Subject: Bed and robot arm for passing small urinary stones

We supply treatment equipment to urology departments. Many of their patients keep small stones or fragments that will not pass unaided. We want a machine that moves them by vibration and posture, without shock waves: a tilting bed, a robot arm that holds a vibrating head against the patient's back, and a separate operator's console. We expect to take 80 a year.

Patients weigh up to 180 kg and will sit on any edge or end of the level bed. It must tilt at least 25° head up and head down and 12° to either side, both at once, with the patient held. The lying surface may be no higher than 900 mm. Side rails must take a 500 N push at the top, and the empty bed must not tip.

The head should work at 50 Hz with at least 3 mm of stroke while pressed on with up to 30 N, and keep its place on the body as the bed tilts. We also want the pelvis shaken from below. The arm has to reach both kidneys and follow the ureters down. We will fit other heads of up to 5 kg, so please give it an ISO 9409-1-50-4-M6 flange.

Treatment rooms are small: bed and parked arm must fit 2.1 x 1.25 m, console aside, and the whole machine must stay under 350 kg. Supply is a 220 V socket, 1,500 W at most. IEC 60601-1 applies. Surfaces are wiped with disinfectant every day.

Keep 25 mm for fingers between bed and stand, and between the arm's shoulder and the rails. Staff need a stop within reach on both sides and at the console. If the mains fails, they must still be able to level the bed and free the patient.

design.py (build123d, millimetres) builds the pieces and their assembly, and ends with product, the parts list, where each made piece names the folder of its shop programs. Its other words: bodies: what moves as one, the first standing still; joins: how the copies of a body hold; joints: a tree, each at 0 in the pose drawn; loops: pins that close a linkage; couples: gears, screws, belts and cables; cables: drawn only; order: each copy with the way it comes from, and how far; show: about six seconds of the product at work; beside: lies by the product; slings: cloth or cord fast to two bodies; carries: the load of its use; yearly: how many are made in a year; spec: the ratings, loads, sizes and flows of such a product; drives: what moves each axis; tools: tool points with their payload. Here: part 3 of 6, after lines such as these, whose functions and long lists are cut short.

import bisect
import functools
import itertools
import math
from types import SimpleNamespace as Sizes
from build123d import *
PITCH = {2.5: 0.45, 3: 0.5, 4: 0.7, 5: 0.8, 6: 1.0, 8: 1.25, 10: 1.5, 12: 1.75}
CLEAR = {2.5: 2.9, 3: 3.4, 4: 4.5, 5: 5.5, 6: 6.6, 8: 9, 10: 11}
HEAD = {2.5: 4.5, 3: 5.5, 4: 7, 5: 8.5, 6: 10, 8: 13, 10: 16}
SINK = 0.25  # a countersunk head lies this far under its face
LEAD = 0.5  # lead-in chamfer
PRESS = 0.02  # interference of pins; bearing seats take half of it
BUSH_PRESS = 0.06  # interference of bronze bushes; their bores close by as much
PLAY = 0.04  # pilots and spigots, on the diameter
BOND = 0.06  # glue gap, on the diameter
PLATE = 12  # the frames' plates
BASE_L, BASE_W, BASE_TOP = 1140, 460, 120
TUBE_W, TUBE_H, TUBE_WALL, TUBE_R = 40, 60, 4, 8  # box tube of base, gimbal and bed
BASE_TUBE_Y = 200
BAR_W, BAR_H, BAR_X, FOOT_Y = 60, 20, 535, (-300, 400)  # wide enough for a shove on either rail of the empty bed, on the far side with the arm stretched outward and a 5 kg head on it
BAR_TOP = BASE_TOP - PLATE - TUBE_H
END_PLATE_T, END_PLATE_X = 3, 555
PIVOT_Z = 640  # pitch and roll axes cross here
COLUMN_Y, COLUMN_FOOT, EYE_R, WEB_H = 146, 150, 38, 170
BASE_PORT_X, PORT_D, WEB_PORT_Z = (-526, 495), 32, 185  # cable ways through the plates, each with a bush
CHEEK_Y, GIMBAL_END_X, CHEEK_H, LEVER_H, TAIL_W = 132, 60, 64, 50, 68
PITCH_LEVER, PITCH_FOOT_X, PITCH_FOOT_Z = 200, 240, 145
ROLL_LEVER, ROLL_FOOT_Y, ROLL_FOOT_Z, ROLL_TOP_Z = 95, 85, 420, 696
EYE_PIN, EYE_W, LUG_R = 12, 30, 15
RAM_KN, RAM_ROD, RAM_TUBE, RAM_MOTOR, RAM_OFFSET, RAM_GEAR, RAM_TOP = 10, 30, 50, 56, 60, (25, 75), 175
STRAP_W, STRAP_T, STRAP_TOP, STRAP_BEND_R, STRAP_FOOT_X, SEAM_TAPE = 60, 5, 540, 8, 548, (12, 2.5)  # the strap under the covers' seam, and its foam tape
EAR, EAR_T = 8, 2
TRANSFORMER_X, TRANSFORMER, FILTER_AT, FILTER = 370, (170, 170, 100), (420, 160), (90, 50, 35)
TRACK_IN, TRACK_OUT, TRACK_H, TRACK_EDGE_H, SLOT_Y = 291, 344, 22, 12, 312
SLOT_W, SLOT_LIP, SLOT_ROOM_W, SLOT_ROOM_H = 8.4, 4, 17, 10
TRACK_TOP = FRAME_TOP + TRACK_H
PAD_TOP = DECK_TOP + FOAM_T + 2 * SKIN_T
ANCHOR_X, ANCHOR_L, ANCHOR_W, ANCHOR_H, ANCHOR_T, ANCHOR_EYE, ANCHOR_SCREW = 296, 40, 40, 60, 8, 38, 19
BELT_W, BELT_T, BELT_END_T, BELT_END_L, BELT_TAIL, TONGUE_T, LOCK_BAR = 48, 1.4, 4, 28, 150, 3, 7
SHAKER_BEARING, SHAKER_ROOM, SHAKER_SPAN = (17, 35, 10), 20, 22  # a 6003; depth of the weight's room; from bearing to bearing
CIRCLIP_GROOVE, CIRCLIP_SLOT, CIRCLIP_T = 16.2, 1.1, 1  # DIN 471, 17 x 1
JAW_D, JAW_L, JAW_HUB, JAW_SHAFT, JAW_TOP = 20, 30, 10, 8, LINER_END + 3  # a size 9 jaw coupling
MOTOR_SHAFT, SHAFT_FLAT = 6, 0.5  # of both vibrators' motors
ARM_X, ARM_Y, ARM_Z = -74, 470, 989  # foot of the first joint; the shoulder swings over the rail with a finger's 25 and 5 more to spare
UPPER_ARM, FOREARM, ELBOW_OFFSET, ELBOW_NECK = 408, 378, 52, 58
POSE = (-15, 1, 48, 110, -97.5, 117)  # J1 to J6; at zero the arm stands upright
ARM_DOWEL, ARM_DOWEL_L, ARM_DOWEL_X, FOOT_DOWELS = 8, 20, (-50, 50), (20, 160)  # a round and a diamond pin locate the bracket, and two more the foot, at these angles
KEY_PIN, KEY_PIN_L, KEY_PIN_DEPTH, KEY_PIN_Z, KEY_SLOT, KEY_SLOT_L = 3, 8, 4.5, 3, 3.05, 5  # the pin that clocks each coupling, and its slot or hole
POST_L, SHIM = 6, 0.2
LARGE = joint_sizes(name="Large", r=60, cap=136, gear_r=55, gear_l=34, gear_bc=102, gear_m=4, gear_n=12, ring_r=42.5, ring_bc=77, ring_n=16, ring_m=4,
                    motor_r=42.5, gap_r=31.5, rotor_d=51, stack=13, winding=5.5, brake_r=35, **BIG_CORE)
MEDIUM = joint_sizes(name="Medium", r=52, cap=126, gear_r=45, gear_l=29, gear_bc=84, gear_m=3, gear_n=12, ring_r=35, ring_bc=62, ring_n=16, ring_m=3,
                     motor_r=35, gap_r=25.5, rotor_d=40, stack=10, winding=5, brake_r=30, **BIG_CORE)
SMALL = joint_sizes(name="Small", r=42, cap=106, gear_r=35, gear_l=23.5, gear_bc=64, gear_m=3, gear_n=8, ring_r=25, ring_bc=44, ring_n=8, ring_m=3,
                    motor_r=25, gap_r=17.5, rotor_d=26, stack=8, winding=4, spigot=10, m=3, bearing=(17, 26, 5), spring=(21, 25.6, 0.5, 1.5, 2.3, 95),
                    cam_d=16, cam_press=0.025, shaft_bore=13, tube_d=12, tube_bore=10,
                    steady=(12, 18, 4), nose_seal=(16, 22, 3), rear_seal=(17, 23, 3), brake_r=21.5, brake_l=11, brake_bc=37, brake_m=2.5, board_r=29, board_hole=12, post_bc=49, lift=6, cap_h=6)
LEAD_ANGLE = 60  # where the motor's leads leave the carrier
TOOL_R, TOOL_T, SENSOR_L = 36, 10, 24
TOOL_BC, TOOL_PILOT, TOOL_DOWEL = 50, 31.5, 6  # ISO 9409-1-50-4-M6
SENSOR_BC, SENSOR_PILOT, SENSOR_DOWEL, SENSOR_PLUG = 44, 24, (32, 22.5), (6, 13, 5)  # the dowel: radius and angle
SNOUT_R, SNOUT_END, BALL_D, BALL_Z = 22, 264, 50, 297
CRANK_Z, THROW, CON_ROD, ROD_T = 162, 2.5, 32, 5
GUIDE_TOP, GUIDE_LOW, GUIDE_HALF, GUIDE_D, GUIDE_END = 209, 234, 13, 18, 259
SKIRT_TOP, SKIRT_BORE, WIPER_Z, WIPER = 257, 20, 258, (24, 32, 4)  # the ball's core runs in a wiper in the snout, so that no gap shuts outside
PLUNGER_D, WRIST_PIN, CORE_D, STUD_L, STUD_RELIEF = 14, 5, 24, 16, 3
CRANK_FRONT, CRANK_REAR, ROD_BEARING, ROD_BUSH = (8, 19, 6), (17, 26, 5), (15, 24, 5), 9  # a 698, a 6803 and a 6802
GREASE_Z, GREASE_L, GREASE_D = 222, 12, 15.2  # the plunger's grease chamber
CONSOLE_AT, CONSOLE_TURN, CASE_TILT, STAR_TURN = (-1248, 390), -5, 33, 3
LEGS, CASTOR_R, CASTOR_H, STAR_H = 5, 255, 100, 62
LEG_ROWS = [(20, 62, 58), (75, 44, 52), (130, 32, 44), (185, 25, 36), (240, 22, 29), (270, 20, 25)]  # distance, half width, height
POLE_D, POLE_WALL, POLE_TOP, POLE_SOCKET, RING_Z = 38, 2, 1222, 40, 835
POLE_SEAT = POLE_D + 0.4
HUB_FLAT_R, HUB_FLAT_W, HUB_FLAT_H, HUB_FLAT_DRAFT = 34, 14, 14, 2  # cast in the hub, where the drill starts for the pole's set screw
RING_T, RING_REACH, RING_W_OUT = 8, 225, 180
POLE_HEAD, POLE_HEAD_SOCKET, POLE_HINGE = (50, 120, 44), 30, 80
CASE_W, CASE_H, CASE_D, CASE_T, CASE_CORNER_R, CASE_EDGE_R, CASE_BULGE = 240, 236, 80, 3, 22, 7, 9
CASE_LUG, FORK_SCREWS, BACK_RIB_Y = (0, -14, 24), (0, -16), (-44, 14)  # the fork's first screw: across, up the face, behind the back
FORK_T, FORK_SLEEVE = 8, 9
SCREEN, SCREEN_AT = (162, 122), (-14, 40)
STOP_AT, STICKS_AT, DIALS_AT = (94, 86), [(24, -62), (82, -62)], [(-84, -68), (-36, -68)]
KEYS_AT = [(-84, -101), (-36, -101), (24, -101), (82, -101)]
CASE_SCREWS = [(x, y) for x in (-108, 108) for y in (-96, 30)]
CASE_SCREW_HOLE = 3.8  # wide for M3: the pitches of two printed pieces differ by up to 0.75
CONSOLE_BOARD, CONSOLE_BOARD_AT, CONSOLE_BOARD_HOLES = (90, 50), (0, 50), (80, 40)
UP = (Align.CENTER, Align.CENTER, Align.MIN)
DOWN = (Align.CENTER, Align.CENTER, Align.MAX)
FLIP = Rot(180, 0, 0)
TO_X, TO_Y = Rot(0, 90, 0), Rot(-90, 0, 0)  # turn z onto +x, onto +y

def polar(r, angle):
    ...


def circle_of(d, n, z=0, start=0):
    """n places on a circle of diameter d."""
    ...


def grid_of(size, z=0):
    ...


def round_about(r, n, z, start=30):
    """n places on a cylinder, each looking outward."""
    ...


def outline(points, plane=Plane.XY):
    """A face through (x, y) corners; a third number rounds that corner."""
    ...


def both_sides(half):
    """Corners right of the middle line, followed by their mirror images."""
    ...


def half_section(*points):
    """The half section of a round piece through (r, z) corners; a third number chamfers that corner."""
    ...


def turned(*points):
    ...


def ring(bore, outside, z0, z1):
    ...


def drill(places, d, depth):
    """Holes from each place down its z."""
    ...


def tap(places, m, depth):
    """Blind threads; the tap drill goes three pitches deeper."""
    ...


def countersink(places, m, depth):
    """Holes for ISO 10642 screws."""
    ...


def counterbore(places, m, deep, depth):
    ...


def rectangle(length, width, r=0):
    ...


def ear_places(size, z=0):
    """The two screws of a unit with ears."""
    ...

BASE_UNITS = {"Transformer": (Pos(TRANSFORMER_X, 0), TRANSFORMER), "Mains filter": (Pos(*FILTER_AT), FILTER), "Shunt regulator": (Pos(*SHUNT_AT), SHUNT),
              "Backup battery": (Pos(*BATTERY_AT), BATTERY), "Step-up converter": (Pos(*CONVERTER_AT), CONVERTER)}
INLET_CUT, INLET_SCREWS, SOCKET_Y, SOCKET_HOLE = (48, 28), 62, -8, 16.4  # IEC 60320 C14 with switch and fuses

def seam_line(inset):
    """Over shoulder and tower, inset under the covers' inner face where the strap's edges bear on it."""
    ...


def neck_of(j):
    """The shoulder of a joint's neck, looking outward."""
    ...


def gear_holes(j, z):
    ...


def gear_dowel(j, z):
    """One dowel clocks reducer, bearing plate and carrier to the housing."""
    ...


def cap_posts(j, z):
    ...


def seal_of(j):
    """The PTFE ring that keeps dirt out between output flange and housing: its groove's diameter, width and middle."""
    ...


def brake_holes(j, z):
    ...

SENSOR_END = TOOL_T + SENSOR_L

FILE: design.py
WRIST_Z = CRANK_Z + THROW + CON_ROD
PLUNGER_END = SNOUT_END + 2 * THROW + 1
STUD_Z, CORE_THREAD = PLUNGER_END + STUD_RELIEF, STUD_RELIEF + STUD_L + 2


def make_plunger():
    r = (PLUNGER_D - PLAY) / 2
    with BuildPart() as piece:
        revolve(half_section((0, WRIST_Z - 6), (r, WRIST_Z - 6, LEAD), (r, PLUNGER_END, LEAD), (3, PLUNGER_END), (3, STUD_Z), (4, STUD_Z), (4, STUD_Z + STUD_L, 1), (0, STUD_Z + STUD_L)), Axis.Z)
        with Locations((0, 0, WRIST_Z + 7)):
            Box(PLUNGER_D, ROD_T + 0.2, 14, align=DOWN, mode=Mode.SUBTRACT)
        drill([Pos(0, PLUNGER_D / 2, WRIST_Z) * TO_Y], WRIST_PIN - PRESS, PLUNGER_D)
    return piece.part


def make_plunger_bush():
    """Pressed into the chassis up to its collar; its nose reaches into the snout. The chamber in its bore is packed with grease."""
    r, bore = (GUIDE_D + BUSH_PRESS) / 2, (PLUNGER_D + BUSH_PRESS) / 2
    return turned((bore, GUIDE_TOP, 0.3), (r, GUIDE_TOP, LEAD), (r, GUIDE_LOW), (r + 2, GUIDE_LOW), (r + 2, GUIDE_LOW + 2), (GUIDE_D / 2, GUIDE_LOW + 2), (GUIDE_D / 2, GUIDE_END, LEAD), (bore, GUIDE_END, 0.3),
                  (bore, GREASE_Z + GREASE_L), (GREASE_D / 2, GREASE_Z + GREASE_L), (GREASE_D / 2, GREASE_Z), (bore, GREASE_Z))


def make_ball_core():
    """About the middle of the ball. The silicone is bonded to it on a primer, and keys into its groove and its cross hole."""
    r, foot, skirt = CORE_D / 2, PLUNGER_END - BALL_Z, SKIRT_TOP - BALL_Z
    with BuildPart() as piece:
        revolve(half_section((0, foot), (SKIRT_BORE / 2, foot), (SKIRT_BORE / 2, skirt), (r, skirt, 1), (r, -10), (r - 2, -10), (r - 2, -4), (r, -4), (r, 13, 3), (0, 13)), Axis.Z)
        tap([Pos(0, 0, foot) * FLIP], 8, CORE_THREAD)
        drill([Pos(r, 0, 5) * TO_X], 6, CORE_D)
    return piece.part


def make_contact_ball():
    with BuildPart() as piece:
        Sphere(BALL_D / 2)
        add(make_ball_core(), mode=Mode.SUBTRACT)
        drill([Location()], 12, BALL_D)
    return piece.part


# ======== Console ========
def leg_section(x, half, high, lean=0):
    """Flat underneath, crowned above."""
    top = Edge.make_spline([(x - lean * s, half * c, high * s) for c, s in ((-1, 0), (-0.93, 0.45), (-0.66, 0.85), (0, 1), (0.66, 0.85), (0.93, 0.45), (1, 0))], parameters=list(range(7)))
    return Face(Wire([top, Edge.make_line(top @ 1, top @ 0)]))


def star_body():
    with BuildPart() as leg:
        x, half, high = LEG_ROWS[-1]
        loft([leg_section(*row) for row in LEG_ROWS + [(x + 12, 0.72 * half, 0.75 * high, 2)]])
    with BuildPart() as flat:
        extrude(Pos(-HUB_FLAT_R - HUB_FLAT_W, 0, STAR_TOP - HUB_FLAT_H) * outline(rectangle(2 * HUB_FLAT_W, HUB_FLAT_W, 3)), HUB_FLAT_H, taper=-HUB_FLAT_DRAFT)
        fillet(flat.edges().group_by(Axis.Z)[0], 2)
    with BuildPart() as body:
        revolve(outline([(0, 0), (72, 0), (66, 45, 30), (36, STAR_H + 6, 20), (34, STAR_H + 18, 4), (0, STAR_H + 18)], Plane.XZ), Axis.Z)
        with PolarLocations(0, LEGS):
            add(leg.part)
        add(flat.part, mode=Mode.SUBTRACT)
    return body.part


def star_hollow():
    """Cored out under the hub."""
    with BuildPart() as hollow:
        revolve(outline([(0, 0), (58, 0), (48, 23, 10), (0, 23)], Plane.XZ), Axis.Z)
    return hollow.part


STAR_TOP = STAR_H + 18
POLE_SCREW = Rot(0, 0, 180) * Pos(POLE_D / 2, 0, STAR_TOP - 8) * TO_X
POLE_LOW = CASTOR_H + STAR_TOP - POLE_SOCKET


def make_console_base():
    with BuildPart() as piece:
        add(star_body())
        add(star_hollow(), mode=Mode.SUBTRACT)
        r, floor = POLE_SEAT / 2, STAR_TOP - POLE_SOCKET
        revolve(half_section((0, STAR_TOP), (r, STAR_TOP), (r, floor), (r - 0.125, floor), (r - 0.125, floor - 0.5), (0, floor - 0.5 - 0.6 * (r - 0.125))), Axis.Z, mode=Mode.SUBTRACT)
        drill([POLE_SCREW * Pos(0, 0, 26)], 6, 28)
        tap([p * FLIP for p in circle_of(2 * CASTOR_R, LEGS)], 10, 16)
    return piece.part


def make_console_pole():
    return ring(POLE_D - 2 * POLE_WALL, POLE_D, 0, POLE_TOP - POLE_LOW)


RING_SCREWS, RING_HOLE_Y = 52, -74


def make_console_ring():
    """A shelf with a handle loop, reaching toward the user along -y."""
    with BuildPart() as piece:
        half = RING_W_OUT / 2
        extrude(outline(both_sides([(half, -RING_REACH, 88), (half, -90, 70), (36, 38, 30)])), RING_T)
        extrude(outline(both_sides([(half - 16, 16 - RING_REACH, 50), (half - 16, -118, 22)])), RING_T, mode=Mode.SUBTRACT)
        drill([Pos(0, 0, RING_T)], POLE_SEAT, RING_T)
        drill([Pos(0, RING_HOLE_Y, RING_T)], 56, RING_T)
        countersink(circle_of(RING_SCREWS, 3, RING_T, 90), 4, RING_T)
    return piece.part


def make_ring_collar():
    with BuildPart() as piece:
        r = POLE_SEAT / 2
        revolve(half_section((r, -20, LEAD), (33, -20, LEAD), (33, 0, LEAD), (r, 0, LEAD)), Axis.Z)
        tap(circle_of(RING_SCREWS, 3, 0, 90), 4, 10)
        drill([Pos(33, 0, -10) * TO_X], 6, 15)
    return piece.part


FORK_ON_POLE = Pos(0, -POLE_HINGE) * Rot(90 - CASE_TILT, 0, 0)


def fork_screw_places(half):
    return [Pos(0, 0, z) * turn * Pos(0, 0, half) for turn in (TO_X, TO_X * FLIP) for z in FORK_SCREWS]


def make_pole_head():
    """Sits on the pole's top; the case's fork is screwed to both its sides."""
    w, length, high = POLE_HEAD
    with BuildPart() as piece:
        extrude(outline([(w / 2, w / 2, 8), (-w / 2, w / 2, 8), (-w / 2, w / 2 - length, 8), (w / 2, w / 2 - length, 8)], Plane.XY.offset(-POLE_HEAD_SOCKET)), high, dir=(0, 0, 1))
        drill([Pos(0, 0, -POLE_HEAD_SOCKET) * FLIP], POLE_SEAT, POLE_HEAD_SOCKET)
        drill([Pos(0, w / 2, -15) * TO_Y], 6, 8)
        tap([FORK_ON_POLE * p for p in fork_screw_places(w / 2)], 6, 14)
    return piece.part


def case_outline(inset, z):
    w, h = CASE_W / 2 - inset, CASE_H / 2 - inset
    with BuildSketch(Plane.XY.offset(z)) as shape:
        with BuildLine():
            for s in (-1, 1):
                ThreePointArc((-w, s * h), (0, s * (h + CASE_BULGE)), (w, s * h))
                Line((s * w, -h), (s * w, h))
        make_face()
        fillet(shape.vertices(), CASE_CORNER_R - inset)
    return shape.sketch


SCREEN_CASE = (SCREEN[0] + 14, SCREEN[1] + 14, 22)
SCREEN_SCREWS = (SCREEN[0] - 30, SCREEN[1] + 26)
CASE_PORT = Pos(45, -100, -CASE_D) * FLIP


def make_console_case():
    with BuildPart() as piece:
        extrude(case_outline(0, 0), -CASE_D)
        fillet(piece.edges().group_by(Axis.Z)[-1], CASE_EDGE_R)
        extrude(case_outline(CASE_T, -CASE_T), -CASE_D, mode=Mode.SUBTRACT)
        with Locations(*[(x + math.copysign(2, x), y, -CASE_T) for x, y in CASE_SCREWS]):
            Box(16, 11, CASE_D - 2 * CASE_T, align=DOWN)
        screws = [Pos(*SCREEN_AT, -CASE_T) * p for p in grid_of(SCREEN_SCREWS)]
        with Locations(*screws):
            Cylinder(4.5, 8, align=DOWN)
        extrude(Pos(*SCREEN_AT) * outline(rectangle(*SCREEN, 2)), -CASE_T, mode=Mode.SUBTRACT)
        drill([p * Pos(0, 0, -8) * FLIP for p in screws] + [Pos(x, y, CASE_T - CASE_D) * FLIP for x, y in CASE_SCREWS], 4, 8)  # heat-set inserts
        drill([Pos(*at) for at in STICKS_AT], 22.3, CASE_T)
        drill([Pos(*STOP_AT)], 16.2, CASE_T)
        drill([Pos(*at) for at in DIALS_AT], 10.2, CASE_T)
        drill([Pos(*at) for at in KEYS_AT], 8.2, CASE_T)
    return piece.part


CASE_HINGE = Pos(CASE_LUG[0], CASE_LUG[1], -CASE_D - CASE_LUG[2])


def make_console_back():
    with BuildPart() as piece:
        extrude(case_outline(CASE_T + 0.3, -CASE_D), CASE_T)
        posts = [Pos(*CONSOLE_BOARD_AT, CASE_T - CASE_D) * p for p in grid_of(CONSOLE_BOARD_HOLES)]
        with Locations(*posts):
            Cylinder(4, 7, align=UP)
        for s in (-1, 1):  # the fork on the pole's head
            cheek = outline([(-30, CASE_LUG[2] + 1), (-11, FORK_SCREWS[1] - 11, 9), (11, FORK_SCREWS[1] - 11, 9), (30, CASE_LUG[2] + 1)], Plane.YZ.offset(s * (POLE_HEAD[0] + FORK_T) / 2))
            extrude(CASE_HINGE * cheek, FORK_T / 2, both=True)
        drill([CASE_HINGE * p for p in fork_screw_places(POLE_HEAD[0] / 2 + FORK_T)], FORK_SLEEVE + 0.3, FORK_T + 1)
        with Locations(*[(0, y, CASE_T - CASE_D) for y in BACK_RIB_Y]):
            Box(CASE_W - 16, 5, 14, align=UP)
        drill([p * Pos(0, 0, 7) for p in posts], 4, 7)  # heat-set inserts
        drill([Pos(x, y, CASE_T - CASE_D) for x, y in CASE_SCREWS], CASE_SCREW_HOLE, CASE_T)
        drill([CASE_PORT], 12.2, CASE_T)
    return piece.part


def hexagon(flats, z0, z1, mode=Mode.ADD):
    extrude(outline([polar(flats / math.sqrt(3), 60 * k) for k in range(6)], Plane.XY.offset(z0)), z1 - z0, dir=(0, 0, 1), mode=mode)


def make_screw(standard, m, length):
    """ISO4762 socket, ISO10642 countersunk, ISO7380 button head, ISO4026 set screw."""
    r, tip = m / 2, [(0, -length), (m / 2, -length, 0.1 * m)]
    top, head = {"ISO4762": (m, [(r, 0), (HEAD[m] / 2, 0), (HEAD[m] / 2, m, 0.1 * m)]), "ISO10642": (0, [(r, -0.62 * m), (1.12 * m, 0)]),
                 "ISO7380": (0.55 * m, [(r, 0), (0.95 * m, 0), (0.95 * m, 0.1 * m), (0.75 * m, 0.38 * m), (0.45 * m, 0.55 * m)]), "ISO4026": (0, [(r, 0)])}[standard]
    with BuildPart() as piece:
        revolve(half_section(*tip, *head, (0, top)), Axis.Z)
        hexagon(0.8 * m if standard == "ISO4762" else 0.55 * m, top - 0.45 * m, top, Mode.SUBTRACT)
    return piece.part


def make_nut(d, flats, high):
    with BuildPart() as piece:
        hexagon(flats, 0, high)
        drill([Pos(0, 0, high)], d, high)
    return piece.part


def make_lock_nut():
    """ISO 7040 M10."""
    with BuildPart() as piece:
        hexagon(16, 0, 8.4)
        revolve(half_section((5, 8.4), (7.5, 8.4), (7.5, 11.4, 1.1), (5, 11.4)), Axis.Z)
        drill([Pos(0, 0, 8.4)], 10, 8.4)
    return piece.part


def make_washer(bore, outside, thick):
    return ring(bore, outside, 0, thick)


def make_insert(m, length):
    return ring(m, m + 1, -length, 0)


def make_standoff(m=3, flats=5, length=POST_L):
    with BuildPart() as piece:
        hexagon(flats, 0, length)
        Cylinder(m / 2, m + 2, align=DOWN)
        drill([Pos(0, 0, length)], m, m + 2)
    return piece.part

def make_cable_bush():
    """Its slit wall snaps behind the plate."""
    r, barb = PORT_D / 2 - 0.1, -PLATE - 0.3
    with BuildPart() as piece:
        revolve(half_section((r - 1.4, barb - 3), (r - 0.4, barb - 3), (r + 0.6, barb - 0.5), (r + 0.6, barb), (r, barb), (r, 0), (r + 2, 0), (r + 2, 2, LEAD), (r - 1.4, 2, 1)), Axis.Z)
        with Locations((0, 0, -1)), PolarLocations(r, 8):
            Box(6, 1.5, PLATE + 3, align=DOWN, mode=Mode.SUBTRACT)
    return piece.part


def make_cord_ring(bore, cord):
    with BuildPart() as piece:
        Torus((bore + cord) / 2, cord / 2)
    return piece.part


def make_bearing_ring(size, outer):
    d, outside, w = size
    between = d + 0.32 * (outside - d)
    r, inner = (outside / 2, between / 2 + 0.02) if outer else (d / 2, between / 2)
    return turned((r, 0, 0.3), (inner, 0), (inner, w), (r, w, 0.3))


def make_flexspline(j):
    """The thin hat, with the outer ring of the crossed roller bearing."""
    teeth, race, z0, z1 = j.ring_bc / 2 - 4.3, j.ring_r + 2, j.gear0 + 9, j.gear1 - 2.5
    roll = (z0 + z1) / 2
    with BuildPart() as piece:
        revolve(half_section((teeth - 0.8, j.gear0 + 2.5), (teeth, j.gear0 + 2.5), (teeth, z1 + 1.5), (race, z1 + 1.5), (race, roll + 2), (race + 2, roll), (race, roll - 2), (race, z0),
                             (j.gear_r, z0, LEAD), (j.gear_r, j.gear1), (teeth - 0.8, j.gear1)), Axis.Z)
        drill(gear_holes(j, j.gear1), CLEAR[j.gear_m], j.gear_l)
        drill([gear_dowel(j, j.gear1)], KEY_SLOT, 4)
    return piece.part


def make_rigid_ring(j):
    """The circular spline, with the bearing's inner ring and rollers."""
    teeth, race, z0, z1 = j.ring_bc / 2 - 4, j.ring_r + 1.96, j.gear0 + 9, j.gear1 - 2.5
    roll = (z0 + z1) / 2
    with BuildPart() as piece:
        revolve(half_section((teeth, j.gear0), (j.ring_r, j.gear0), (j.ring_r, z0), (race, z0), (race, roll - 2), (race + 2, roll), (race, roll + 2), (race, z1), (teeth, z1)), Axis.Z)
        drill([p * FLIP for p in circle_of(j.ring_bc, j.ring_n, j.gear0)], j.ring_m, 9)
    return piece.part


def make_wave_generator(j):
    r, z0, z1 = j.ring_bc / 2 - 5.14, j.gear0 + 3, j.gear0 + 11
    return turned((j.cam_d / 2, z0), (r - 4, z0), (r - 4, z0 + 1), (r - 1, z0 + 1), (r - 1, z0), (r, z0), (r, z1), (r - 1, z1), (r - 1, z1 - 1), (r - 4, z1 - 1), (r - 4, z1), (j.cam_d / 2, z1))


def stator_slots(j, mode):
    with Locations((0, 0, j.stack0)):
        with PolarLocations((j.gap_r + j.motor_r) / 2 - 0.7, 18):
            Box(j.motor_r - j.gap_r - 4, j.gap_r / 6, j.stack, align=UP, mode=mode)


def make_stator_stack(j):
    with BuildPart() as piece:
        add(ring(2 * j.gap_r, 2 * j.motor_r, j.stack0, j.stack1))
        stator_slots(j, Mode.SUBTRACT)
    return piece.part


def make_stator_windings(j):
    with BuildPart() as piece:
        for z in (j.stack0 - j.winding, j.stack1):
            add(ring(2 * j.gap_r + 1.6, 2 * j.motor_r - 4.4, z, z + j.winding))
        stator_slots(j, Mode.ADD)
    return piece.part


def make_rotor_ring(j):
    return ring(j.rotor_d, 2 * j.gap_r - 1.2, j.stack0, j.stack1)


def brake_disc_z(j):
    return j.wall0 + j.bearing[2] + 2


def make_brake(j):
    z, hub, pilot = brake_disc_z(j), j.cam_d / 2 + 2.5, j.bearing[1] / 2 + 2.55
    with BuildPart() as piece:
        revolve(half_section((pilot, j.wall1), (j.brake_r, j.wall1), (j.brake_r, j.brake1), (hub + 2, j.brake1), (hub + 2, z + 3.1), (j.brake_bc / 2 - 2.5, z + 3.1), (j.brake_bc / 2 - 2.5, z + 1.4),
                             (hub + 2, z + 1.4), (hub + 2, z - 0.3), (pilot, z - 0.3)), Axis.Z)
        drill(brake_holes(j, j.brake1), CLEAR[j.brake_m], j.brake_l)
    return piece.part


def make_brake_disc(j):
    z, hub, rim = brake_disc_z(j), j.cam_d / 2 + 2.5, j.brake_bc / 2 - 3
    return turned((j.cam_d / 2, z), (hub, z), (hub, z + 1.5), (rim, z + 1.5), (rim, z + 3), (hub, z + 3), (hub, j.brake1 - 1.6), (j.cam_d / 2, j.brake1 - 1.6))


def make_encoder_reader(j):
    """Reads the motor's ring in its bore and the output's ring over its back; the bearing between them centres it on the cable tube."""
    room, seat, r, floor = j.cam_d / 2 + 4, (j.steady[1] + BOND / 2) / 2, j.post_bc / 2 + 3.5, j.reader1 - j.steady[2]
    with BuildPart() as piece:
        revolve(half_section((room, j.brake1), (r, j.brake1), (r, j.reader1), (seat, j.reader1, 0.3), (seat, floor), (seat - 0.8, floor), (seat - 0.8, floor - 0.8), (room, floor - 0.8)), Axis.Z)
        counterbore(brake_holes(j, j.reader1), j.brake_m, 2, 7)
        drill(cap_posts(j, j.reader1), 3, 7)
        drill([Pos(*polar(j.post_bc / 2 + 1, LEAD_ANGLE), j.reader1)], 10, 7)
    return piece.part


def make_motor_ring(j):
    return ring(j.cam_d, j.cam_d + 7, j.brake1 - 1.6, j.brake1 + 1.4)


def make_output_ring(j):
    """Its hub stands on the steady bearing's inner ring, which sets the reading gap."""
    bore, r, gap = j.steady[0] / 2, (j.cam_d + 7) / 2, j.reader1 + 0.3
    return turned((bore, j.reader1), (bore + 0.8, j.reader1), (bore + 0.8, gap), (r, gap), (r, j.tube1), (bore, j.tube1))


def make_wave_spring(j):
    """Three waves, drawn at its fitted height."""
    bore, outside, t, high = j.spring[:4]
    wave = (high - t) / 2
    rims = [Edge.make_spline([(*polar(d / 2, a), wave + wave * math.cos(math.radians(3 * a))) for a in range(0, 360, 10)], periodic=True) for d in (bore, outside)]
    with BuildPart() as piece:
        extrude(Face.make_surface_from_curves(*rims), t, dir=(0, 0, 1))
    return piece.part


def make_lip_seal(d, outside, w):
    """Its back lies on z = 0; the lip is drawn a little into the shaft."""
    lip, r = d / 2 - 0.15, outside / 2
    return turned((lip + 0.7, 0), (r, 0, 0.3), (r, w), (r - 1, w), (r - 1, 1), (lip + 1.4, 1), (lip + 0.8, w - 0.3), (lip, w - 0.8))


def make_flange_seal(j):
    """Drawn free: the housing's bore squeezes its rubber by a tenth."""
    bore, wide, z = seal_of(j)
    return ring(bore, 2 * j.gear_r + 0.6, z - wide / 2 + 0.25, z + wide / 2 - 0.25)


def make_cable_clip():
    with BuildPart() as piece:
        extrude(outline([(-5, 0), (17, 0, 3), (17, 10, 4), (6, 10, 4), (6, 2), (-5, 2)], Plane.XZ), 5, both=True)
        drill([Pos(11.5, 6, 5) * TO_Y], 6.6, 12)
        drill([Pos(0, 0, 2)], CLEAR[3], 2)
    return piece.part


def make_force_sensor():
    pilot = (TOOL_PILOT - PLAY) / 2
    with BuildPart() as piece:
        revolve(half_section((0, TOOL_T - 3), (pilot, TOOL_T - 3, LEAD), (pilot, TOOL_T), (TOOL_R, TOOL_T, LEAD), (TOOL_R, SENSOR_END, LEAD), (SENSOR_PILOT / 2, SENSOR_END, LEAD),
                             (SENSOR_PILOT / 2, SENSOR_END - 3), (0, SENSOR_END - 3)), Axis.Z)
        with Locations((0, 0, TOOL_T - 3)):
            Box(*SENSOR_PLUG, align=DOWN)  # its supply and CAN socket, with the plug in it
        with Locations(Rot(0, 0, -150) * Pos(TOOL_R - 2, 0, TOOL_T + 9) * TO_X):
            Cylinder(6, 5, align=UP)  # its service socket
        drill([Rot(0, 0, -150) * Pos(TOOL_R + 3, 0, TOOL_T + 9) * TO_X], 8, 3)
        drill(round_about(TOOL_R, 1, TOOL_T + 9, -110), 3, 1.5)  # its status light
        counterbore(circle_of(TOOL_BC, 4, SENSOR_END, 45), 6, SENSOR_L - 8, SENSOR_L)
        drill(circle_of(SENSOR_BC, 4, SENSOR_END), 5, 9)
        drill([Pos(TOOL_BC / 2, 0, TOOL_T) * FLIP], TOOL_DOWEL + 0.05, 7)
        drill([Pos(*polar(*SENSOR_DOWEL), SENSOR_END)], KEY_SLOT, 5)
    return piece.part


def make_rubber_mount(d, length, m, stud):
    """A stud below, a thread above."""
    return turned((0, -stud), (m / 2, -stud), (m / 2, 0), (d / 2, 0), (d / 2, 2), (d / 2 - 1, length / 2), (d / 2, length - 2), (d / 2, length), (m / 2, length), (m / 2, length - m - 2), (0, length - m - 2))


def make_motor(d, length, bc, hole, flange, pilot=None):
    """A brushless motor with its drive inside; its front face lies on z = 0."""
    with BuildPart() as piece:
        revolve(half_section((0, -length), (d / 2, -length, 2), (d / 2, -5), (flange / 2, -5), (flange / 2, 0), (MOTOR_SHAFT / 2 + 0.02, 0), (MOTOR_SHAFT / 2 + 0.02, -4), (d / 4, -4), (d / 4, 4 - length), (0, 4 - length)), Axis.Z)
        if pilot:
            add(turned((MOTOR_SHAFT, 0), (pilot[0] / 2, 0), (pilot[0] / 2, pilot[1], LEAD), (MOTOR_SHAFT, pilot[1])))
        drill(circle_of(bc, 4, 0, 45), hole, 5)
    return piece.part


def make_motor_shaft(d, length, out):
    shaft = MOTOR_SHAFT
    with BuildPart() as piece:
        revolve(half_section((0, 4.05 - length), (d / 4 - 0.5, 4.05 - length), (d / 4 - 0.5, -4.05), (shaft / 2 - 0.005, -4.05), (shaft / 2 - 0.005, out, 0.3), (0, out)), Axis.Z)
        with Locations((-shaft / 2, 0, 1)):
            Box(2 * SHAFT_FLAT, shaft, out, align=UP, mode=Mode.SUBTRACT)  # flat for the coupling's set screw
    return piece.part


def jaw_sector(angle):
    """An eighth of a turn, outside the spider's middle."""
    return outline([polar(r, angle + a) for r, a in ((5, -22.5), (JAW_D, -22.5), (JAW_D, 22.5), (5, 22.5))])


JAW_HUB_SCREW = Pos(-JAW_D / 2, 0, JAW_HUB / 2) * TO_X * FLIP


def make_jaw_hub(bore, turn):
    with BuildPart() as piece:
        add(ring(bore, JAW_D, 0, JAW_HUB))
        with BuildSketch(Plane.XY.offset(JAW_HUB)):
            add([jaw_sector(turn), jaw_sector(turn + 180)])
            Circle(JAW_D / 2, mode=Mode.INTERSECT)
        extrude(amount=JAW_L - 2 * JAW_HUB - 1)
        drill([JAW_HUB_SCREW], 4, JAW_D / 2)
    return piece.part


def make_spider():
    with BuildPart() as piece:
        with BuildSketch(Plane.XY.offset(JAW_HUB + 1)):
            Circle(JAW_D / 2 - 0.2)
            for angle in range(0, 360, 90):
                add(jaw_sector(angle), mode=Mode.SUBTRACT)
        extrude(amount=JAW_L - 2 * JAW_HUB - 2)
    return piece.part


def make_circlip():
    """DIN 471, 17 x 1, sprung into its groove."""
    r, back, lug, gap, wide, eye = CIRCLIP_GROOVE / 2, 2.3, 3.8, 3.3, 3.4, 1.7
    across = (gap + wide) / 2
    with BuildPart() as piece:
        with BuildSketch():
            with Locations((0, 0.2 * back)):
                Circle(r + 0.8 * back)
            with Locations((-across, -0.6 * r), (across, -0.6 * r)):
                Rectangle(wide, r + lug, align=(Align.CENTER, Align.MAX))
            Circle(r + lug, mode=Mode.INTERSECT)
            Circle(r, mode=Mode.SUBTRACT)
            Rectangle(gap, r + 2 * lug, align=(Align.CENTER, Align.MAX), mode=Mode.SUBTRACT)
            with Locations(*[(s * across, -math.sqrt((r + lug - eye) ** 2 - across ** 2)) for s in (-1, 1)]):
                Circle(eye / 2, mode=Mode.SUBTRACT)
        extrude(amount=CIRCLIP_T)
    return piece.part


def make_seam_tape():
    """Drawn free: the covers squeeze it by a third."""
    over, under = seam_line(-SEAM_TAPE[1]), seam_line(0)
    low = BASE_TOP + STRAP_BEND_R + STRAP_T
    with BuildPart() as piece:
        extrude(outline([(over[0][0], low), *over, *reversed(under), (under[0][0], low)], Plane.XZ), SEAM_TAPE[0] / 2, both=True)
    return piece.part


def slotted_eye(z, way):
    with Locations(Pos(0, 0, z) * TO_Y):
        Cylinder(RAM_ROD / 2, EYE_W)
    with Locations((0, 0, z + way * 19)):
        Box(RAM_ROD, EYE_W, 38)
    with Locations((0, 0, z)):
        Box(RAM_ROD + 2, PLATE + 1, 60 if way < 0 else 44, mode=Mode.SUBTRACT)
    drill([Pos(0, EYE_W / 2, z) * TO_Y], EYE_PIN + 0.1, EYE_W)


def make_ram(ram):
    """A screw actuator: the rear pin is the origin, the motor lies at -x."""
    with BuildPart() as piece:
        slotted_eye(0, 1)
        low, high = RAM_GEAR
        with BuildSketch(Plane.XY.offset(low)):
            with Locations((-RAM_OFFSET / 2, 0)):
                SlotCenterToCenter(RAM_OFFSET, RAM_MOTOR + 10)
        extrude(amount=high - low)
        with Locations((-RAM_OFFSET, 0, high)):
            Cylinder(RAM_MOTOR / 2, RAM_TOP - high, align=UP)
        add(turned((RAM_ROD / 2 + 0.05, high), (RAM_TUBE / 2, high), (RAM_TUBE / 2, ram.closed - 42, 2), (RAM_ROD / 2 + 0.05, ram.closed - 42)))
    return piece.part


def make_ram_rod(ram):
    with BuildPart() as piece:
        slotted_eye(ram.closed, -1)
        add(turned((0, RAM_GEAR[1] + 1), (RAM_ROD / 2, RAM_GEAR[1] + 1), (RAM_ROD / 2, ram.closed - 37, 2), (0, ram.closed - 37)))
    return piece.part


def make_shoulder_screw():
    return turned((0, -46), (5, -46, 1), (5, -30), (EYE_PIN / 2 - 0.02, -30), (EYE_PIN / 2 - 0.02, 0), (9, 0), (9, 8, 1), (0, 8))


def make_levelling_foot():
    low = BAR_TOP - BAR_H
    with BuildPart() as piece:
        revolve(half_section((0, -low), (30, -low), (30, 6 - low), (12, 16 - low), (6, 16 - low), (6, BAR_H, 1), (0, BAR_H)), Axis.Z)
        hexagon(17, 16 - low, 22 - low)
    return piece.part


def make_unit(size):
    """A cased unit with a terminal strip on top."""
    length, width, high = size
    with BuildPart() as piece:
        Box(length, width, high - 8, align=UP)
        chamfer(piece.edges().group_by(Axis.Z)[-1], 2)
        with Locations((length / 2 - 12, 0, 0)):
            Box(14, width - 8, high, align=UP)
        Box(length + 2 * EAR + 2, 12, EAR_T, align=UP)
        drill(ear_places(size, EAR_T), CLEAR[4], EAR_T)
    return piece.part


def make_transformer():
    d, _, high = TRANSFORMER
    with BuildPart() as piece:
        revolve(outline([(22, EAR_T, 12), (d / 2 - 2, EAR_T, 20), (d / 2 - 2, high, 20), (22, high, 12)], Plane.XZ), Axis.Z)
        Cylinder(d / 2 - 10, EAR_T + 1, align=UP)
        Box(d + 2 * EAR + 2, 30, EAR_T, align=UP)
        drill(ear_places(TRANSFORMER, EAR_T), CLEAR[4], EAR_T)
    return piece.part


def make_mains_inlet():
    with BuildPart() as piece:
        extrude(outline(rectangle(INLET_SCREWS + 10, 32, 6)), 3)
        extrude(outline(rectangle(INLET_CUT[0] - 0.6, INLET_CUT[1] - 0.6, 2)), -26)
        extrude(Pos(-8, 0, 3) * outline([(-12, -8), (12, -8), (12, 3), (7, 8), (-7, 8), (-12, 3)]), -17, mode=Mode.SUBTRACT)
        with Locations((15, 0, 3)):
            Box(10, 19, 4, align=UP)
        drill([Pos(s * INLET_SCREWS / 2, 0, 3) for s in (-1, 1)], CLEAR[3], 3)
    return piece.part


def make_panel_part(d, behind, front):
    """Anything that a nut holds in a panel: a thread of diameter d behind z = 0, and the corners of what stands in front."""
    return turned((0, -behind), (d / 2, -behind), (d / 2, 0), *front, (0, front[-1][1]))


def make_gland():
    with BuildPart() as piece:
        add(make_panel_part(12, 10, [(7.5, 0), (7.5, 4), (6.5, 4), (6.5, 14), (4.5, 20)]))
        drill([Pos(0, 0, 20)], 7, 30)
    return piece.part


def make_stop_mushroom():
    return turned((0, 9), (7, 9), (7, 14), (15, 14), (15, 22, 3), (0, 24))


def make_touch_screen():
    with BuildPart() as piece:
        Box(*SCREEN_CASE, align=DOWN)
        with Locations((0, 0, -8)):
            Box(SCREEN_SCREWS[0] + 12, SCREEN_SCREWS[1] + 9, 2, align=DOWN)
        Box(SCREEN[0] - 3, SCREEN[1] - 3, 2, align=UP)
        drill(grid_of(SCREEN_SCREWS, -8), CLEAR[3], 2)
    return piece.part


def make_star_knob(d, m, stud):
    with BuildPart() as piece:
        revolve(outline([(0, -stud), (m / 2, -stud), (m / 2, 0), (0.2 * d, 0), (0.2 * d, 0.2 * d), (d / 2, 0.3 * d, 2), (d / 2, 0.58 * d, 0.1 * d), (0, 0.58 * d)], Plane.XZ), Axis.Z)
        drill(circle_of(1.16 * d, 7, 0.6 * d), 0.28 * d, 0.42 * d)
    return piece.part


def make_clamping_lever(stud):
    with BuildPart() as piece:
        revolve(half_section((0, -stud), (4, -stud, 0.8), (4, 0), (7, 0), (7, 6), (8.5, 7), (8.5, 26, 2), (0, 26)), Axis.Z)
        extrude(outline([(0, 13), (54, 5, 2), (55, 12, 2), (0, 25)], Plane.XZ), 4.5, both=True)
    return piece.part


def make_slot_nut():
    """For an 8 mm slot; z = 0 is the track's top."""
    with BuildPart() as piece:
        with Locations((0, 0, -SLOT_LIP)):
            Box(22, SLOT_ROOM_W - 1, SLOT_ROOM_H - 2, align=DOWN)
        drill([Pos(0, 0, -SLOT_LIP)], 8, SLOT_ROOM_H)
    return piece.part


def make_belt_end():
    with BuildPart() as piece:
        extrude(outline(both_sides([(14, -16, 10), (BELT_W / 2 + 2, 20, 3), (BELT_W / 2 + 2, BELT_END_L, 3)])), BELT_END_T)
        drill([Pos(0, 0, BELT_END_T)], 8.4, BELT_END_T)
    return piece.part


BELT_Y, BELT_Z = SLOT_Y - ANCHOR_SCREW + ANCHOR_T + BELT_END_T / 2, TRACK_TOP + ANCHOR_EYE + BELT_END_L
BUCKLES = [(-190, 230, 0), (252, 232, 180)]  # where the webbing enters, and the way that each points
TONGUES = [(345, -238, -35), (-175, -258, 180)]  # the second lies behind the near rail
LOCK_BAR_Z = BELT_T + LOCK_BAR / 2
TONGUE_IN = PAD_TOP + LOCK_BAR + 1.5 * BELT_T  # the webbing runs in over the lock bar
BELT_END_TURNS = {"Foot tongue belt": 90}  # from upright, toward the foot end
BUCKLE_L, BELT_STEP = 82, 14
# each belt as it lies: points on its middle line, and the way across it there
BELTS = {
    "Head buckle belt": [((-ANCHOR_X, BELT_Y, BELT_Z), (1, 0, 0)), ((-ANCHOR_X, 298, 868), (1, 0, 0)), ((-290, 280, 868), (1, 0.2, 0)), ((-268, 254, 848), (1, 1, 0)),
                         ((-232, 235, 824), (0.3, 1, 0)), ((-205, 230, 816), (0, 1, 0)), ((-190, 230, 816), (0, 1, 0))],
    "Foot buckle belt": [((ANCHOR_X, BELT_Y, BELT_Z), (1, 0, 0)), ((297, 301, 870), (1, 0, 0)), ((306, 282, 880), (1, 0.1, 0)), ((318, 256, 854), (1, -0.3, 0)),
                         ((300, 238, 826), (0.6, -1, 0)), ((270, 232, 816), (0, -1, 0)), ((252, 232, 816), (0, -1, 0))],
    "Head tongue belt": [((-ANCHOR_X, -BELT_Y, BELT_Z), (1, 0, 0)), ((-298, -297, 868), (1, 0, 0)), ((-300, -275, 864), (1, -0.1, 0)), ((-286, -232, 838), (1, -0.7, 0)), ((-225, -200, 816), (0.1, -1, 0)),
                         ((-80, -200, 808), (0, -1, 0)), ((80, -204, 814), (0, -1, -0.3)), ((190, -206, 824), (0, -1, -0.7)), ((270, -202, 826), (-0.2, -1, -0.6)), ((318, -220, 815), (-0.55, -0.83, -0.15)),
                         ((*TONGUES[0][:2], TONGUE_IN), None)],
    "Foot tongue belt": [((ANCHOR_X + BELT_END_L, -BELT_Y, BELT_Z - BELT_END_L), (0, 0, 1)), ((342, -299, 830), (-0.1, -0.1, 1)), ((354, -282, 840), (-0.6, -0.2, 0.8)), ((344, -268, 860), (-0.9, -0.4, 0)),
                         ((326, -282, 878), (-1, 0, -0.2)), ((324, -314, 869), (-1, 0, 0.1)), ((320, -341, 843), (-0.9, 0, 0.4)), ((296, -351, 824), (-0.4, 0, 0.9)), ((266, -338, 824), (0, 0, 1)),
                         ((259, -308, 828), (0, 0, 1)), ((245, -282, 829), (0, 0, 1)), ((215, -272, 828), (0, 0.15, 1)), ((180, -268, 827), (0, 0.45, 1)), ((145, -264, 824), (0, 0.9, 1)),
                         ((110, -261, 820), (0, 1, 0.6)), ((75, -259, 816), (0, 1, 0.3)), ((40, -258, 813), (0, 1, 0.1)),
                         *(((x, TONGUES[1][1], TONGUE_IN), (0, 1, 0)) for x in range(0, TONGUES[1][0] - 1, -35))]}


def tongue_place(x, y, turn):
    return Pos(x, y, PAD_TOP) * Rot(0, 0, turn)


def make_belt(name, tongue=None):
    """At a tongue the webbing turns round the lock bar, and its tail, by which it is drawn tight, lies under it."""
    points = [Vector(p) for p, _ in BELTS[name]]
    first, last = Vector(0, 0, 1).rotate(Axis.Y, BELT_END_TURNS.get(name, 0)), Vector(*polar(1, tongue[2])) if tongue else (points[-1] - points[-2]).normalized()
    ways = [Vector(across or (last.Y, -last.X, 0)).normalized() for _, across in BELTS[name]]
    marks = [0, *itertools.accumulate((b - a).length for a, b in zip(points, points[1:]))]
    middle = Edge.make_spline(points, [first, last], parameters=marks, scale=False)
    count, sections = round(marks[-1] / BELT_STEP), []
    for n in range(count + 1):
        at = n / count
        k = min(bisect.bisect(marks, at * marks[-1]), len(marks) - 1)
        across, along = ways[k - 1] * (marks[k] - at * marks[-1]) + ways[k] * (at * marks[-1] - marks[k - 1]), middle % at
        sections.append(outline(rectangle(BELT_W, BELT_T), Plane(middle @ at, across - along * along.dot(across), along)))
    with BuildPart() as piece:
        loft(sections)
        if tongue:
            with BuildSketch(Plane(tongue_place(*tongue) * Pos(0, 0, LOCK_BAR_Z) * Rot(90, 0, 0))):
                Circle(LOCK_BAR_Z)
                Circle(LOCK_BAR / 2, mode=Mode.SUBTRACT)
                Rectangle(BELT_TAIL, BELT_TAIL, align=(Align.MAX, Align.CENTER), mode=Mode.SUBTRACT)
                with Locations((0, -LOCK_BAR_Z)):
                    Rectangle(BELT_TAIL, BELT_T, align=(Align.MAX, Align.MIN))
            extrude(amount=BELT_W / 2, both=True)
    return piece.part


def make_buckle():
    with BuildPart() as piece:
        loft([outline(both_sides([(w, 15 - h, 5), (w, 15 + h, 5)]), Plane.YZ.offset(x)) for x, w, h in ((0, 25, 7), (22, 25, 15), (BUCKLE_L, 25, 15))], ruled=True)
        with Locations((BUCKLE_L, 0, 8)):
            Box(64, 26, TONGUE_T + 0.4, mode=Mode.SUBTRACT)
    return piece.part


def make_buckle_button():
    with BuildPart() as piece:
        extrude(Pos(BUCKLE_L, 0, 20) * outline(rectangle(38, 16, 3), Plane.YZ), 4)
    return piece.part


def make_belt_tongue():
    """About its lock bar, which lies in the window at its back."""
    with BuildPart() as piece:
        low = Plane.XY.offset(LOCK_BAR_Z - TONGUE_T / 2)
        extrude(outline([(-13, -32, 4), (16, -32, 6), (22, -12), (52, -12, 6), (52, 12, 6), (22, 12), (16, 32, 6), (-13, 32, 4)], low), TONGUE_T)
        extrude(Pos(39, 0) * outline(rectangle(12, 12, 2), low), TONGUE_T, mode=Mode.SUBTRACT)
        extrude(outline(rectangle(13, BELT_W + 6), low), TONGUE_T, mode=Mode.SUBTRACT)
    return piece.part


def make_belt_adjuster():
    """The lock bar between two cheeks, under its cap."""
    with BuildPart() as piece:
        Box(13, BELT_W + 6, 2 * LOCK_BAR_Z + 3.5, align=UP)
        Box(13, BELT_W + 1, 2 * LOCK_BAR_Z + 1.5, align=UP, mode=Mode.SUBTRACT)
        with Locations(Pos(0, 0, LOCK_BAR_Z) * TO_Y):
            Cylinder(LOCK_BAR / 2, BELT_W + 1)
    return piece.part


CASTOR_D, CASTOR_TRAIL = 75, 22


def make_castor_body():
    axle = CASTOR_D / 2 - CASTOR_H
    with BuildPart() as piece:
        revolve(half_section((0, 14), (5, 14, 1), (5, 0), (11, 0), (11, -6), (14, -6), (14, -24), (0, -24)), Axis.Z)
        extrude(outline([(-14, -20), (14, -20), (CASTOR_TRAIL + 36, axle + 22, 20), (CASTOR_TRAIL + 22, axle - 22, 14), (-14, axle - 16, 20)], Plane.XZ), 9, both=True)
        with Locations((CASTOR_TRAIL + 32, 0, axle + 2)):
            Box(32, 18, 6, rotation=(0, 20, 0))  # brake pedal
        drill([Pos(CASTOR_TRAIL, 10, axle) * TO_Y], 8.1, 20)
    return piece.part


def make_castor_wheels():
    r = CASTOR_D / 2
    half = [(0, 25), (r - 10, 26), (r - 9, 28), (r, 28, 3), (r, 14.5, 3), (12, 14.5), (12, 9.2), (4, 9.2)]
    with BuildPart() as piece:
        add(Pos(CASTOR_TRAIL, 0, r - CASTOR_H) * TO_Y * turned(*half, *[(p[0], -p[1], *p[2:]) for p in reversed(half)]))
    return piece.part


def make_dowel(d, length):
    return turned((0, 0), (d / 2, 0, 0.4), (d / 2, length, 0.4), (0, length))


def make_diamond_pin(d, length):
    """Its upper half is relieved along x, so that it locates across x only."""
    with BuildPart() as piece:
        add(make_dowel(d, length))
        for s in (-1, 1):
            extrude(outline([(s * d / 6, -d / 2), (s * d / 3, 0), (s * d / 6, d / 2), (s * d, d / 2), (s * d, -d / 2)], Plane.XY.offset(length / 2)), length, mode=Mode.SUBTRACT)
    return piece.part


# ======== Where the links stand ========
J1 = Pos(ARM_X, ARM_Y, ARM_Z) * Rot(0, 0, POSE[0])
J2 = J1 * neck_of(LARGE) * Rot(0, 0, 180 + POSE[1])
J3 = J2 * Pos(UPPER_ARM, 0, LARGE.h - MEDIUM.h) * Rot(0, 0, 180)
ELBOW = J3 * Rot(0, 0, 180 + POSE[2])
J4 = ELBOW * Pos(FOREARM, 0, SMALL.h - ELBOW_OFFSET) * Rot(0, 180, 0)
J5 = J4 * Rot(0, 0, POSE[3]) * neck_of(SMALL).inverse()
J6 = J5 * Rot(0, 0, POSE[4]) * neck_of(SMALL).inverse()
TOOL = J6 * Rot(0, 0, POSE[5]) * FLIP
CONSOLE = Pos(*CONSOLE_AT) * Rot(0, 0, CONSOLE_TURN)
CASE = CONSOLE * Pos(0, 0, POLE_TOP) * FORK_ON_POLE * CASE_HINGE.inverse()
STAR = Pos(*CONSOLE_AT, CASTOR_H) * Rot(0, 0, STAR_TURN)
SIDES = (Location(), Rot(0, 0, 180))  # a piece and its twin across the bed


# ======== Copies, what holds them, and the order in which they go on ========
PIECES, PLACES, BODIES, JOINS, JOINTS, COUPLES, DRIVES, LOOPS, ORDER = {}, {}, {}, [], [], [], [], [], []
BENCHES = [ORDER]
WHITE, GREY, BLACK, STEEL = "#f1f1ef paint", "#8b8d8b plastic", "black plastic", "#55595c paint"
ABOVE, BELOW = (0, 0, 1), (0, 0, -1)
HOME = Location()


def point(frame, *at):
    return [round(v, 3) for v in (frame * Pos(*at or (0, 0, 0))).position]


def way(frame, direction=(0, 0, 1)):
    return [round(b - a, 6) for a, b in zip(frame.position, (frame * Pos(*direction)).position)]


def made(material, finish, *names):
    for name in names:
        PIECES[name] = {"folder": name.lower().replace(" ", "_"), "material": material, "finish": finish}


def bought(name, sold_as, material, finish, grams, threads=()):
    PIECES[name] = {"bought": sold_as, "material": material, "finish": finish, "grams": grams}
    if threads:
        PIECES[name]["threads"] = list(threads)


def thread(place, d, length, male=False, pitch=None):
    """A thread from a place down its z."""
    return {"male": male, "d": d, "pitch": pitch or PITCH[d], "from": point(place), "to": point(place, 0, 0, -length)}


def copy(piece, body, *places):
    known = PLACES.setdefault(piece, [])
    names = [f"{piece}-{len(known) + k + 1}" for k in range(len(places))]
    known += places
    BODIES.setdefault(body, []).extend(names)
    return names


def step(names, direction=None, travel=150, **more):
    BENCHES[-1].append({"put": list(names), **({"from": list(direction), "travel": travel} if direction else {}), **more})


def put(piece, body, place, direction=None, travel=150, **more):
    """One copy, fitted from a direction."""
    step(names := copy(piece, body, place), direction, travel, **more)
    return names[0]


def put_along(piece, body, places, travel=60):
    """Copies that each come in along their own z."""
    names, steps = copy(piece, body, *places), {}
    for name, place in zip(names, places):
        steps.setdefault(tuple(round(v, 4) for v in way(place)), []).append(name)
    for direction, together in steps.items():
        step(together, direction, travel)
    return names


def screws(standard, m, length, body, places, travel=None):
    kind = {"ISO4762": "Socket screw", "ISO10642": "Countersunk screw", "ISO7380": "Button screw", "ISO4026": "Set screw"}[standard]
    PIECES[piece := f"{kind} M{m}x{length}"] = {"bought": f"{standard} M{m}x{length}"}
    return put_along(piece, body, [p * Pos(0, 0, -SINK) for p in places] if standard == "ISO10642" else places, travel or length + 10)


def inserts(m, length, body, places, into):
    PIECES[piece := f"Insert M{m}"] = {"bought": f"INSERT M{m}x{length}"}
    join(into, "press", *put_along(piece, body, places, 15))  # knurled, and melted in


def dowels(d, length, body, places, into):
    PIECES[piece := f"Dowel {d}x{length}"] = {"bought": f"ISO2338 {d}x{length}"}
    join(into, "press", *put_along(piece, body, places, length + 5))


def locating_pins(body, places, into):
    """A round pin, and a diamond pin that forgives their pitch; both places have their x on the line between them."""
    bought("Diamond pin", f"diamond locating pin {ARM_DOWEL} m6 x {ARM_DOWEL_L}, hardened", "tool steel", "steel", 6)
    dowels(ARM_DOWEL, ARM_DOWEL_L, body, places[:1], into)
    join(into, "press", *put_along("Diamond pin", body, places[1:], ARM_DOWEL_L + 5))


BEARINGS = {"6805": LARGE.bearing, "6803": SMALL.bearing, "6802": ROD_BEARING, "6003": SHAKER_BEARING, "698": CRANK_FRONT, "6703": LARGE.steady, "6701": SMALL.steady}
for number in ("6805", "6803", "6003", "698"):  # all four are ordered with C3 clearance, so that their press fits leave them play
    PIECES[f"Inner ring {number}"], PIECES[f"Outer ring {number}"] = {"bought": f"BEARING {number}"}, {"bought": f"BEARING {number}"}
for number, clearance, grams in (("6802", " C3", 7), ("6703", "", 4), ("6701", "", 3)):
    for part, share in (("Inner", 0.35), ("Outer", 0.65)):
        bought(f"{part} ring {number}", "ball bearing {}, {} x {} x {}".format(number + clearance, *BEARINGS[number]), "bearing steel", "steel", round(share * grams, 1))


def bearing(size, place, turning, still, direction):
    number = next(n for n, known in BEARINGS.items() if known == size)
    step(rings := copy(f"Inner ring {number}", turning, place) + copy(f"Outer ring {number}", still, place), direction, 80)
    return rings


WASHERS = {4: (4.3, 9, 0.8), 6: (6.4, 12, 1.6), 8: (8.4, 16, 1.6)}


def washers(m, body, places):
    """Returns the places of the screws that bear on them."""
    PIECES[piece := f"Washer M{m}"] = {"bought": f"ISO7089 M{m}"}
    put_along(piece, body, places, 15)
    return [p * Pos(0, 0, WASHERS[m][2]) for p in places]


def join(first, how, *others):
    JOINS.extend([other, first, how] for other in others)


def begin(group):
    """What follows is built on a bench of its own."""
    BENCHES[-1].append({"group": group, "steps": (steps := [])})
    BENCHES.append(steps)


def mount(direction=None, travel=200, **more):
    """Takes the last group off its bench and fits it."""
    BENCHES.pop()
    step(["@" + BENCHES[-1][-1]["group"]], direction, travel, **more)


def hinge(name, on, moves, frame, span=None, **more):
    JOINTS.append({"name": name, "type": "hinge", "on": on, "moves": moves, "at": point(frame), "axis": way(frame), **({"range": list(span)} if span else {}), **more})


def slide(name, on, moves, frame, span):
    JOINTS.append({"name": name, "type": "slide", "on": on, "moves": moves, "at": point(frame), "axis": way(frame), "range": list(span)})


def facing(origin, x, z):
    return Plane(origin, x, z).location


NUTS = {8: (0.75, 11, 2.5), 10: (0.75, 14, 2.5), 12: (1.5, 15, 3), 16: (1, 20, 3), 22: (1, 27, 4)}  # panel threads: pitch, flats, height
PANEL_PARTS = {  # thread, its length, and the outline in front of the panel
    "Panel socket": (16, 18, [(10, 0), (10, 2), (8, 2), (8, 10)]),
    "Head button": (12, 14, [(7.5, 0), (7.5, 1.5, 0.5), (5, 1.5), (5, 2.2)]),
    "Release button": (16, 25, [(9, 0), (9, 1.5, 0.5), (6.5, 1.5), (6.5, 2.2)]),
    "Main switch": (16, 25, [(9, 0), (9, 1.5, 0.5), (6.5, 1.5), (6.5, 2.2)]),
    "Stop button": (16, 32, [(13, 0), (13, 3), (10, 9)]),
    "Joystick": (22, 38, [(19, 0), (19, 4), (15, 6), (14, 11), (10, 13), (9, 18), (5, 21), (5, 26), (9, 30), (9, 40, 4)]),
    "Dial": (10, 16, [(17, 0), (17, 3), (14, 4), (14, 20), (16, 21), (16, 32, 2)]),
    "Key": (8, 14, [(5.5, 0), (5.5, 2), (3, 2), (2.5, 11, 1)])}


def panel_part(piece, body, place, wall, with_it=None, nut_path=None):
    d = PANEL_PARTS[piece][0] if piece in PANEL_PARTS else 12
    pitch, flats, high = NUTS[d]
    bought(f"Panel nut M{d}", f"panel nut M{d} x {pitch}", "brass", "nickel", round(0.0085 * high * (0.866 * flats ** 2 - 0.785 * d ** 2), 1), [thread(Pos(0, 0, high), d, high, pitch=pitch)])
    step(copy(piece, body, place) + (copy(with_it, body, place) if with_it else []), way(place), 50)
    nut = f"Panel nut M{d}", body, place * Pos(0, 0, -wall) * FLIP
    put(*nut, path=nut_path) if nut_path else put(*nut, way(place * FLIP), PANEL_PARTS.get(piece, (0, 10))[1])


def panel_thread(piece):
    d, length = PANEL_PARTS.get(piece, (12, 10))[:2]
    return [thread(HOME, d, length, True, NUTS[d][0])]


# ---- Base and column: MIG welded, then powder coated
made("mild steel S235", STEEL, "Base plate", "Base tube", "Foot bar", "Inlet plate", "Socket plate", "Column plate", "Column web", "Pitch lug", "Pitch cheek", "Roll cheek", "Gimbal end", "Gimbal tube",
     "Roll foot lug", "Side tube", "Cross tube", "End bearer", "Hanger", "Vibrator tray", "Buffer shelf", "Roll top lug", "Arm pad")
base_plate = put("Base plate", "base", Pos(0, 0, BASE_TOP))
base_tubes = [put("Base tube", "base", Pos(0, s * BASE_TUBE_Y, BAR_TOP + TUBE_H / 2), BELOW) for s in (-1, 1)]
INLET, SOCKET = (facing((s * END_PLATE_X, 0, BAR_TOP + TUBE_H / 2), (0, s, 0), (s, 0, 0)) for s in (1, -1))
join(base_plate, "weld", *base_tubes, put("Inlet plate", "base", INLET, BELOW), put("Socket plate", "base", SOCKET, BELOW))
for s in (-1, 1):
    join(put("Foot bar", "base", Pos(s * BAR_X, 0, BAR_TOP), BELOW), "weld", *base_tubes)
COLUMNS = [facing((0, s * COLUMN_Y, PIVOT_Z), (-s, 0, 0), (0, s, 0)) for s in (-1, 1)]
columns = [put("Column plate", "base", place, ABOVE) for place in COLUMNS]
join(web := put("Column web", "base", facing((-PLATE / 2, 0, BASE_TOP + WEB_H / 2), (0, 1, 0), (1, 0, 0)), ABOVE), "weld", base_plate, *columns)
RAM_Y = -CHEEK_Y - PLATE / 2
PITCH_REACH, ROLL_REACH = (PITCH_FOOT_X - PITCH_LEVER, PIVOT_Z - PITCH_FOOT_Z), (ROLL_LEVER - ROLL_FOOT_Y, ROLL_TOP_Z - ROLL_FOOT_Z)  # from eye to eye: aside, up
PITCH_FOOT = Pos(PITCH_FOOT_X, RAM_Y, PITCH_FOOT_Z) * Rot(0, 0, 180) * Rot(0, math.degrees(math.atan2(*PITCH_REACH)), 0)
ROLL_FOOT = Pos(0, ROLL_FOOT_Y, ROLL_FOOT_Z) * Rot(0, 0, 90) * Rot(0, math.degrees(math.atan2(*ROLL_REACH)), 0)
join(base_plate, "weld", *columns, put("Pitch lug", "base", facing((PITCH_FOOT_X, -CHEEK_Y, PITCH_FOOT_Z), (1, 0, 0), (0, -1, 0)), ABOVE))
bought("Levelling foot", "levelling foot M12, 60 across, with rubber pad", "steel", "zinc steel", 130, [thread(Pos(0, 0, BAR_H), 12, BAR_H + 6, True)])
PIECES["Foot nut"] = {"bought": "ISO4035 M12"}

for k, place in enumerate([Pos(s * BAR_X, y, BAR_TOP - BAR_H) for s in (-1, 1) for y in FOOT_Y]):
    begin(f"foot {k + 1}")
    put("Levelling foot", "base", place)
    put("Foot nut", "base", place * Pos(0, 0, -6), ABOVE, 30)
    mount(BELOW, 40)
bought("Cable bush", "snap-in cable bush 32, bore 29", "PA6", BLACK, 3)
join(base_plate, "snap", *put_along("Cable bush", "base", [Pos(x, 0, BASE_TOP) for x in BASE_PORT_X], 20))
join(web, "snap", *put_along("Cable bush", "base", [Pos(PLATE / 2, 0, WEB_PORT_Z) * TO_X], 20))

# ---- Supplies and controls in the pedestal; air comes in by the base plate's window and leaves under the covers' ends
INLET_FACE, SOCKET_FACE = (place * Pos(0, SOCKET_Y, END_PLATE_T) for place in (INLET, SOCKET))
bought("Mains inlet", "IEC C14 inlet 250 V 10 A with two-pole switch, two fuses T 8 A and insulating boot", "PA6", BLACK, 40)
bought("Panel socket", "keyed circular connector, panel socket 16, 8 poles, 60 V 15 A", "zinc", "nickel", 20, panel_thread("Panel socket"))
bought("Transformer", "medical isolating transformer 220 V to 220 V, 1500 VA, toroidal, with inrush limiter and thermal cut-out", "steel and copper", "#c9b36a plastic", 11000)
bought("Mains filter", "medical mains filter 250 V 10 A, with covered terminals", "steel", "zinc steel", 250)
bought("48 V supply", "enclosed power supply 220 V to 48 V 12.5 A, 600 W, current limited, with fan and terminal cover", "aluminium", "aluminium", 1500)
bought("24 V supply", "enclosed power supply 220 V to 24 V 27 A, 650 W, current limited, with fan and terminal cover", "aluminium", "aluminium", 1500)
bought("Fuse block", "covered fuse block 58 V with five separate blade fuses, one 10 A, one 3 A and three 2 A", "PA6", BLACK, 60)
bought("Backup battery", "DC backup unit 24 V 5 Ah, sealed lead-acid, with charger, buffer timer, mains-fail and shutdown signals, deep-discharge cut-out and fuse 25 A", "lead and ABS", BLACK, 4200)
bought("Step-up converter", "DC converter 24 V to 48 V 3 A, 150 W, current limited, with output diode", "aluminium", "aluminium", 300)
bought("Shunt regulator", "shunt regulator for 48 V drives, cuts in at 54 V, 25 W, with overtemperature cut-out", "aluminium", "black paint", 115)
bought("Arm computer", "fanless motion computer 24 V 25 W with CAN and eight digital inputs and outputs", "aluminium", "black paint", 900)
bought("Contactor", "DC contactor 32 A, 2 NO and 2 NC poles with mirror contact, coil 24 V", "PA6", "#d8d8d2 plastic", 380)
bought("Safety relay", "two-channel safety relay 24 V with monitored reset, feedback loop and signal contact", "PA6", "#e6c21e plastic", 190)
bought("Tray spacer", "spacer sleeve 5.3 x 12 x 10", "aluminium", "aluminium", 2.5)
bought("Standoff", "hexagon standoff M3 x 6, male and female", "brass", "brass", 1, [thread(HOME, 3, 5, True), thread(Pos(0, 0, POST_L), 3, 5)])
bought("Earth terminal", "ring terminal M5 for 2.5 mm2", "copper", "tin", 1)
bought("Toothed washer", "toothed lock washer 5.3 x 10", "spring steel", "zinc steel", 0.3)
made("galvanised steel DX51D", "zinc steel", "Electronics tray")
made("FR4", "green", "Bed board", "Console board", "Large drive board", "Small drive board")
put("Mains inlet", "base", INLET_FACE, (1, 0, 0), 50)
screws("ISO7380", 3, 6, "base", [INLET_FACE * Pos(s * INLET_SCREWS / 2, 0, 3) for s in (-1, 1)])
panel_part("Panel socket", "base", SOCKET_FACE, END_PLATE_T, nut_path=[[80, 0, 0], [0, 0, -120]])
UNIT_AT = {name: Pos(0, 0, BASE_TOP) * place for name, (place, _) in BASE_UNITS.items()}
for name, place in UNIT_AT.items():
    put(name, "base", place, ABOVE)
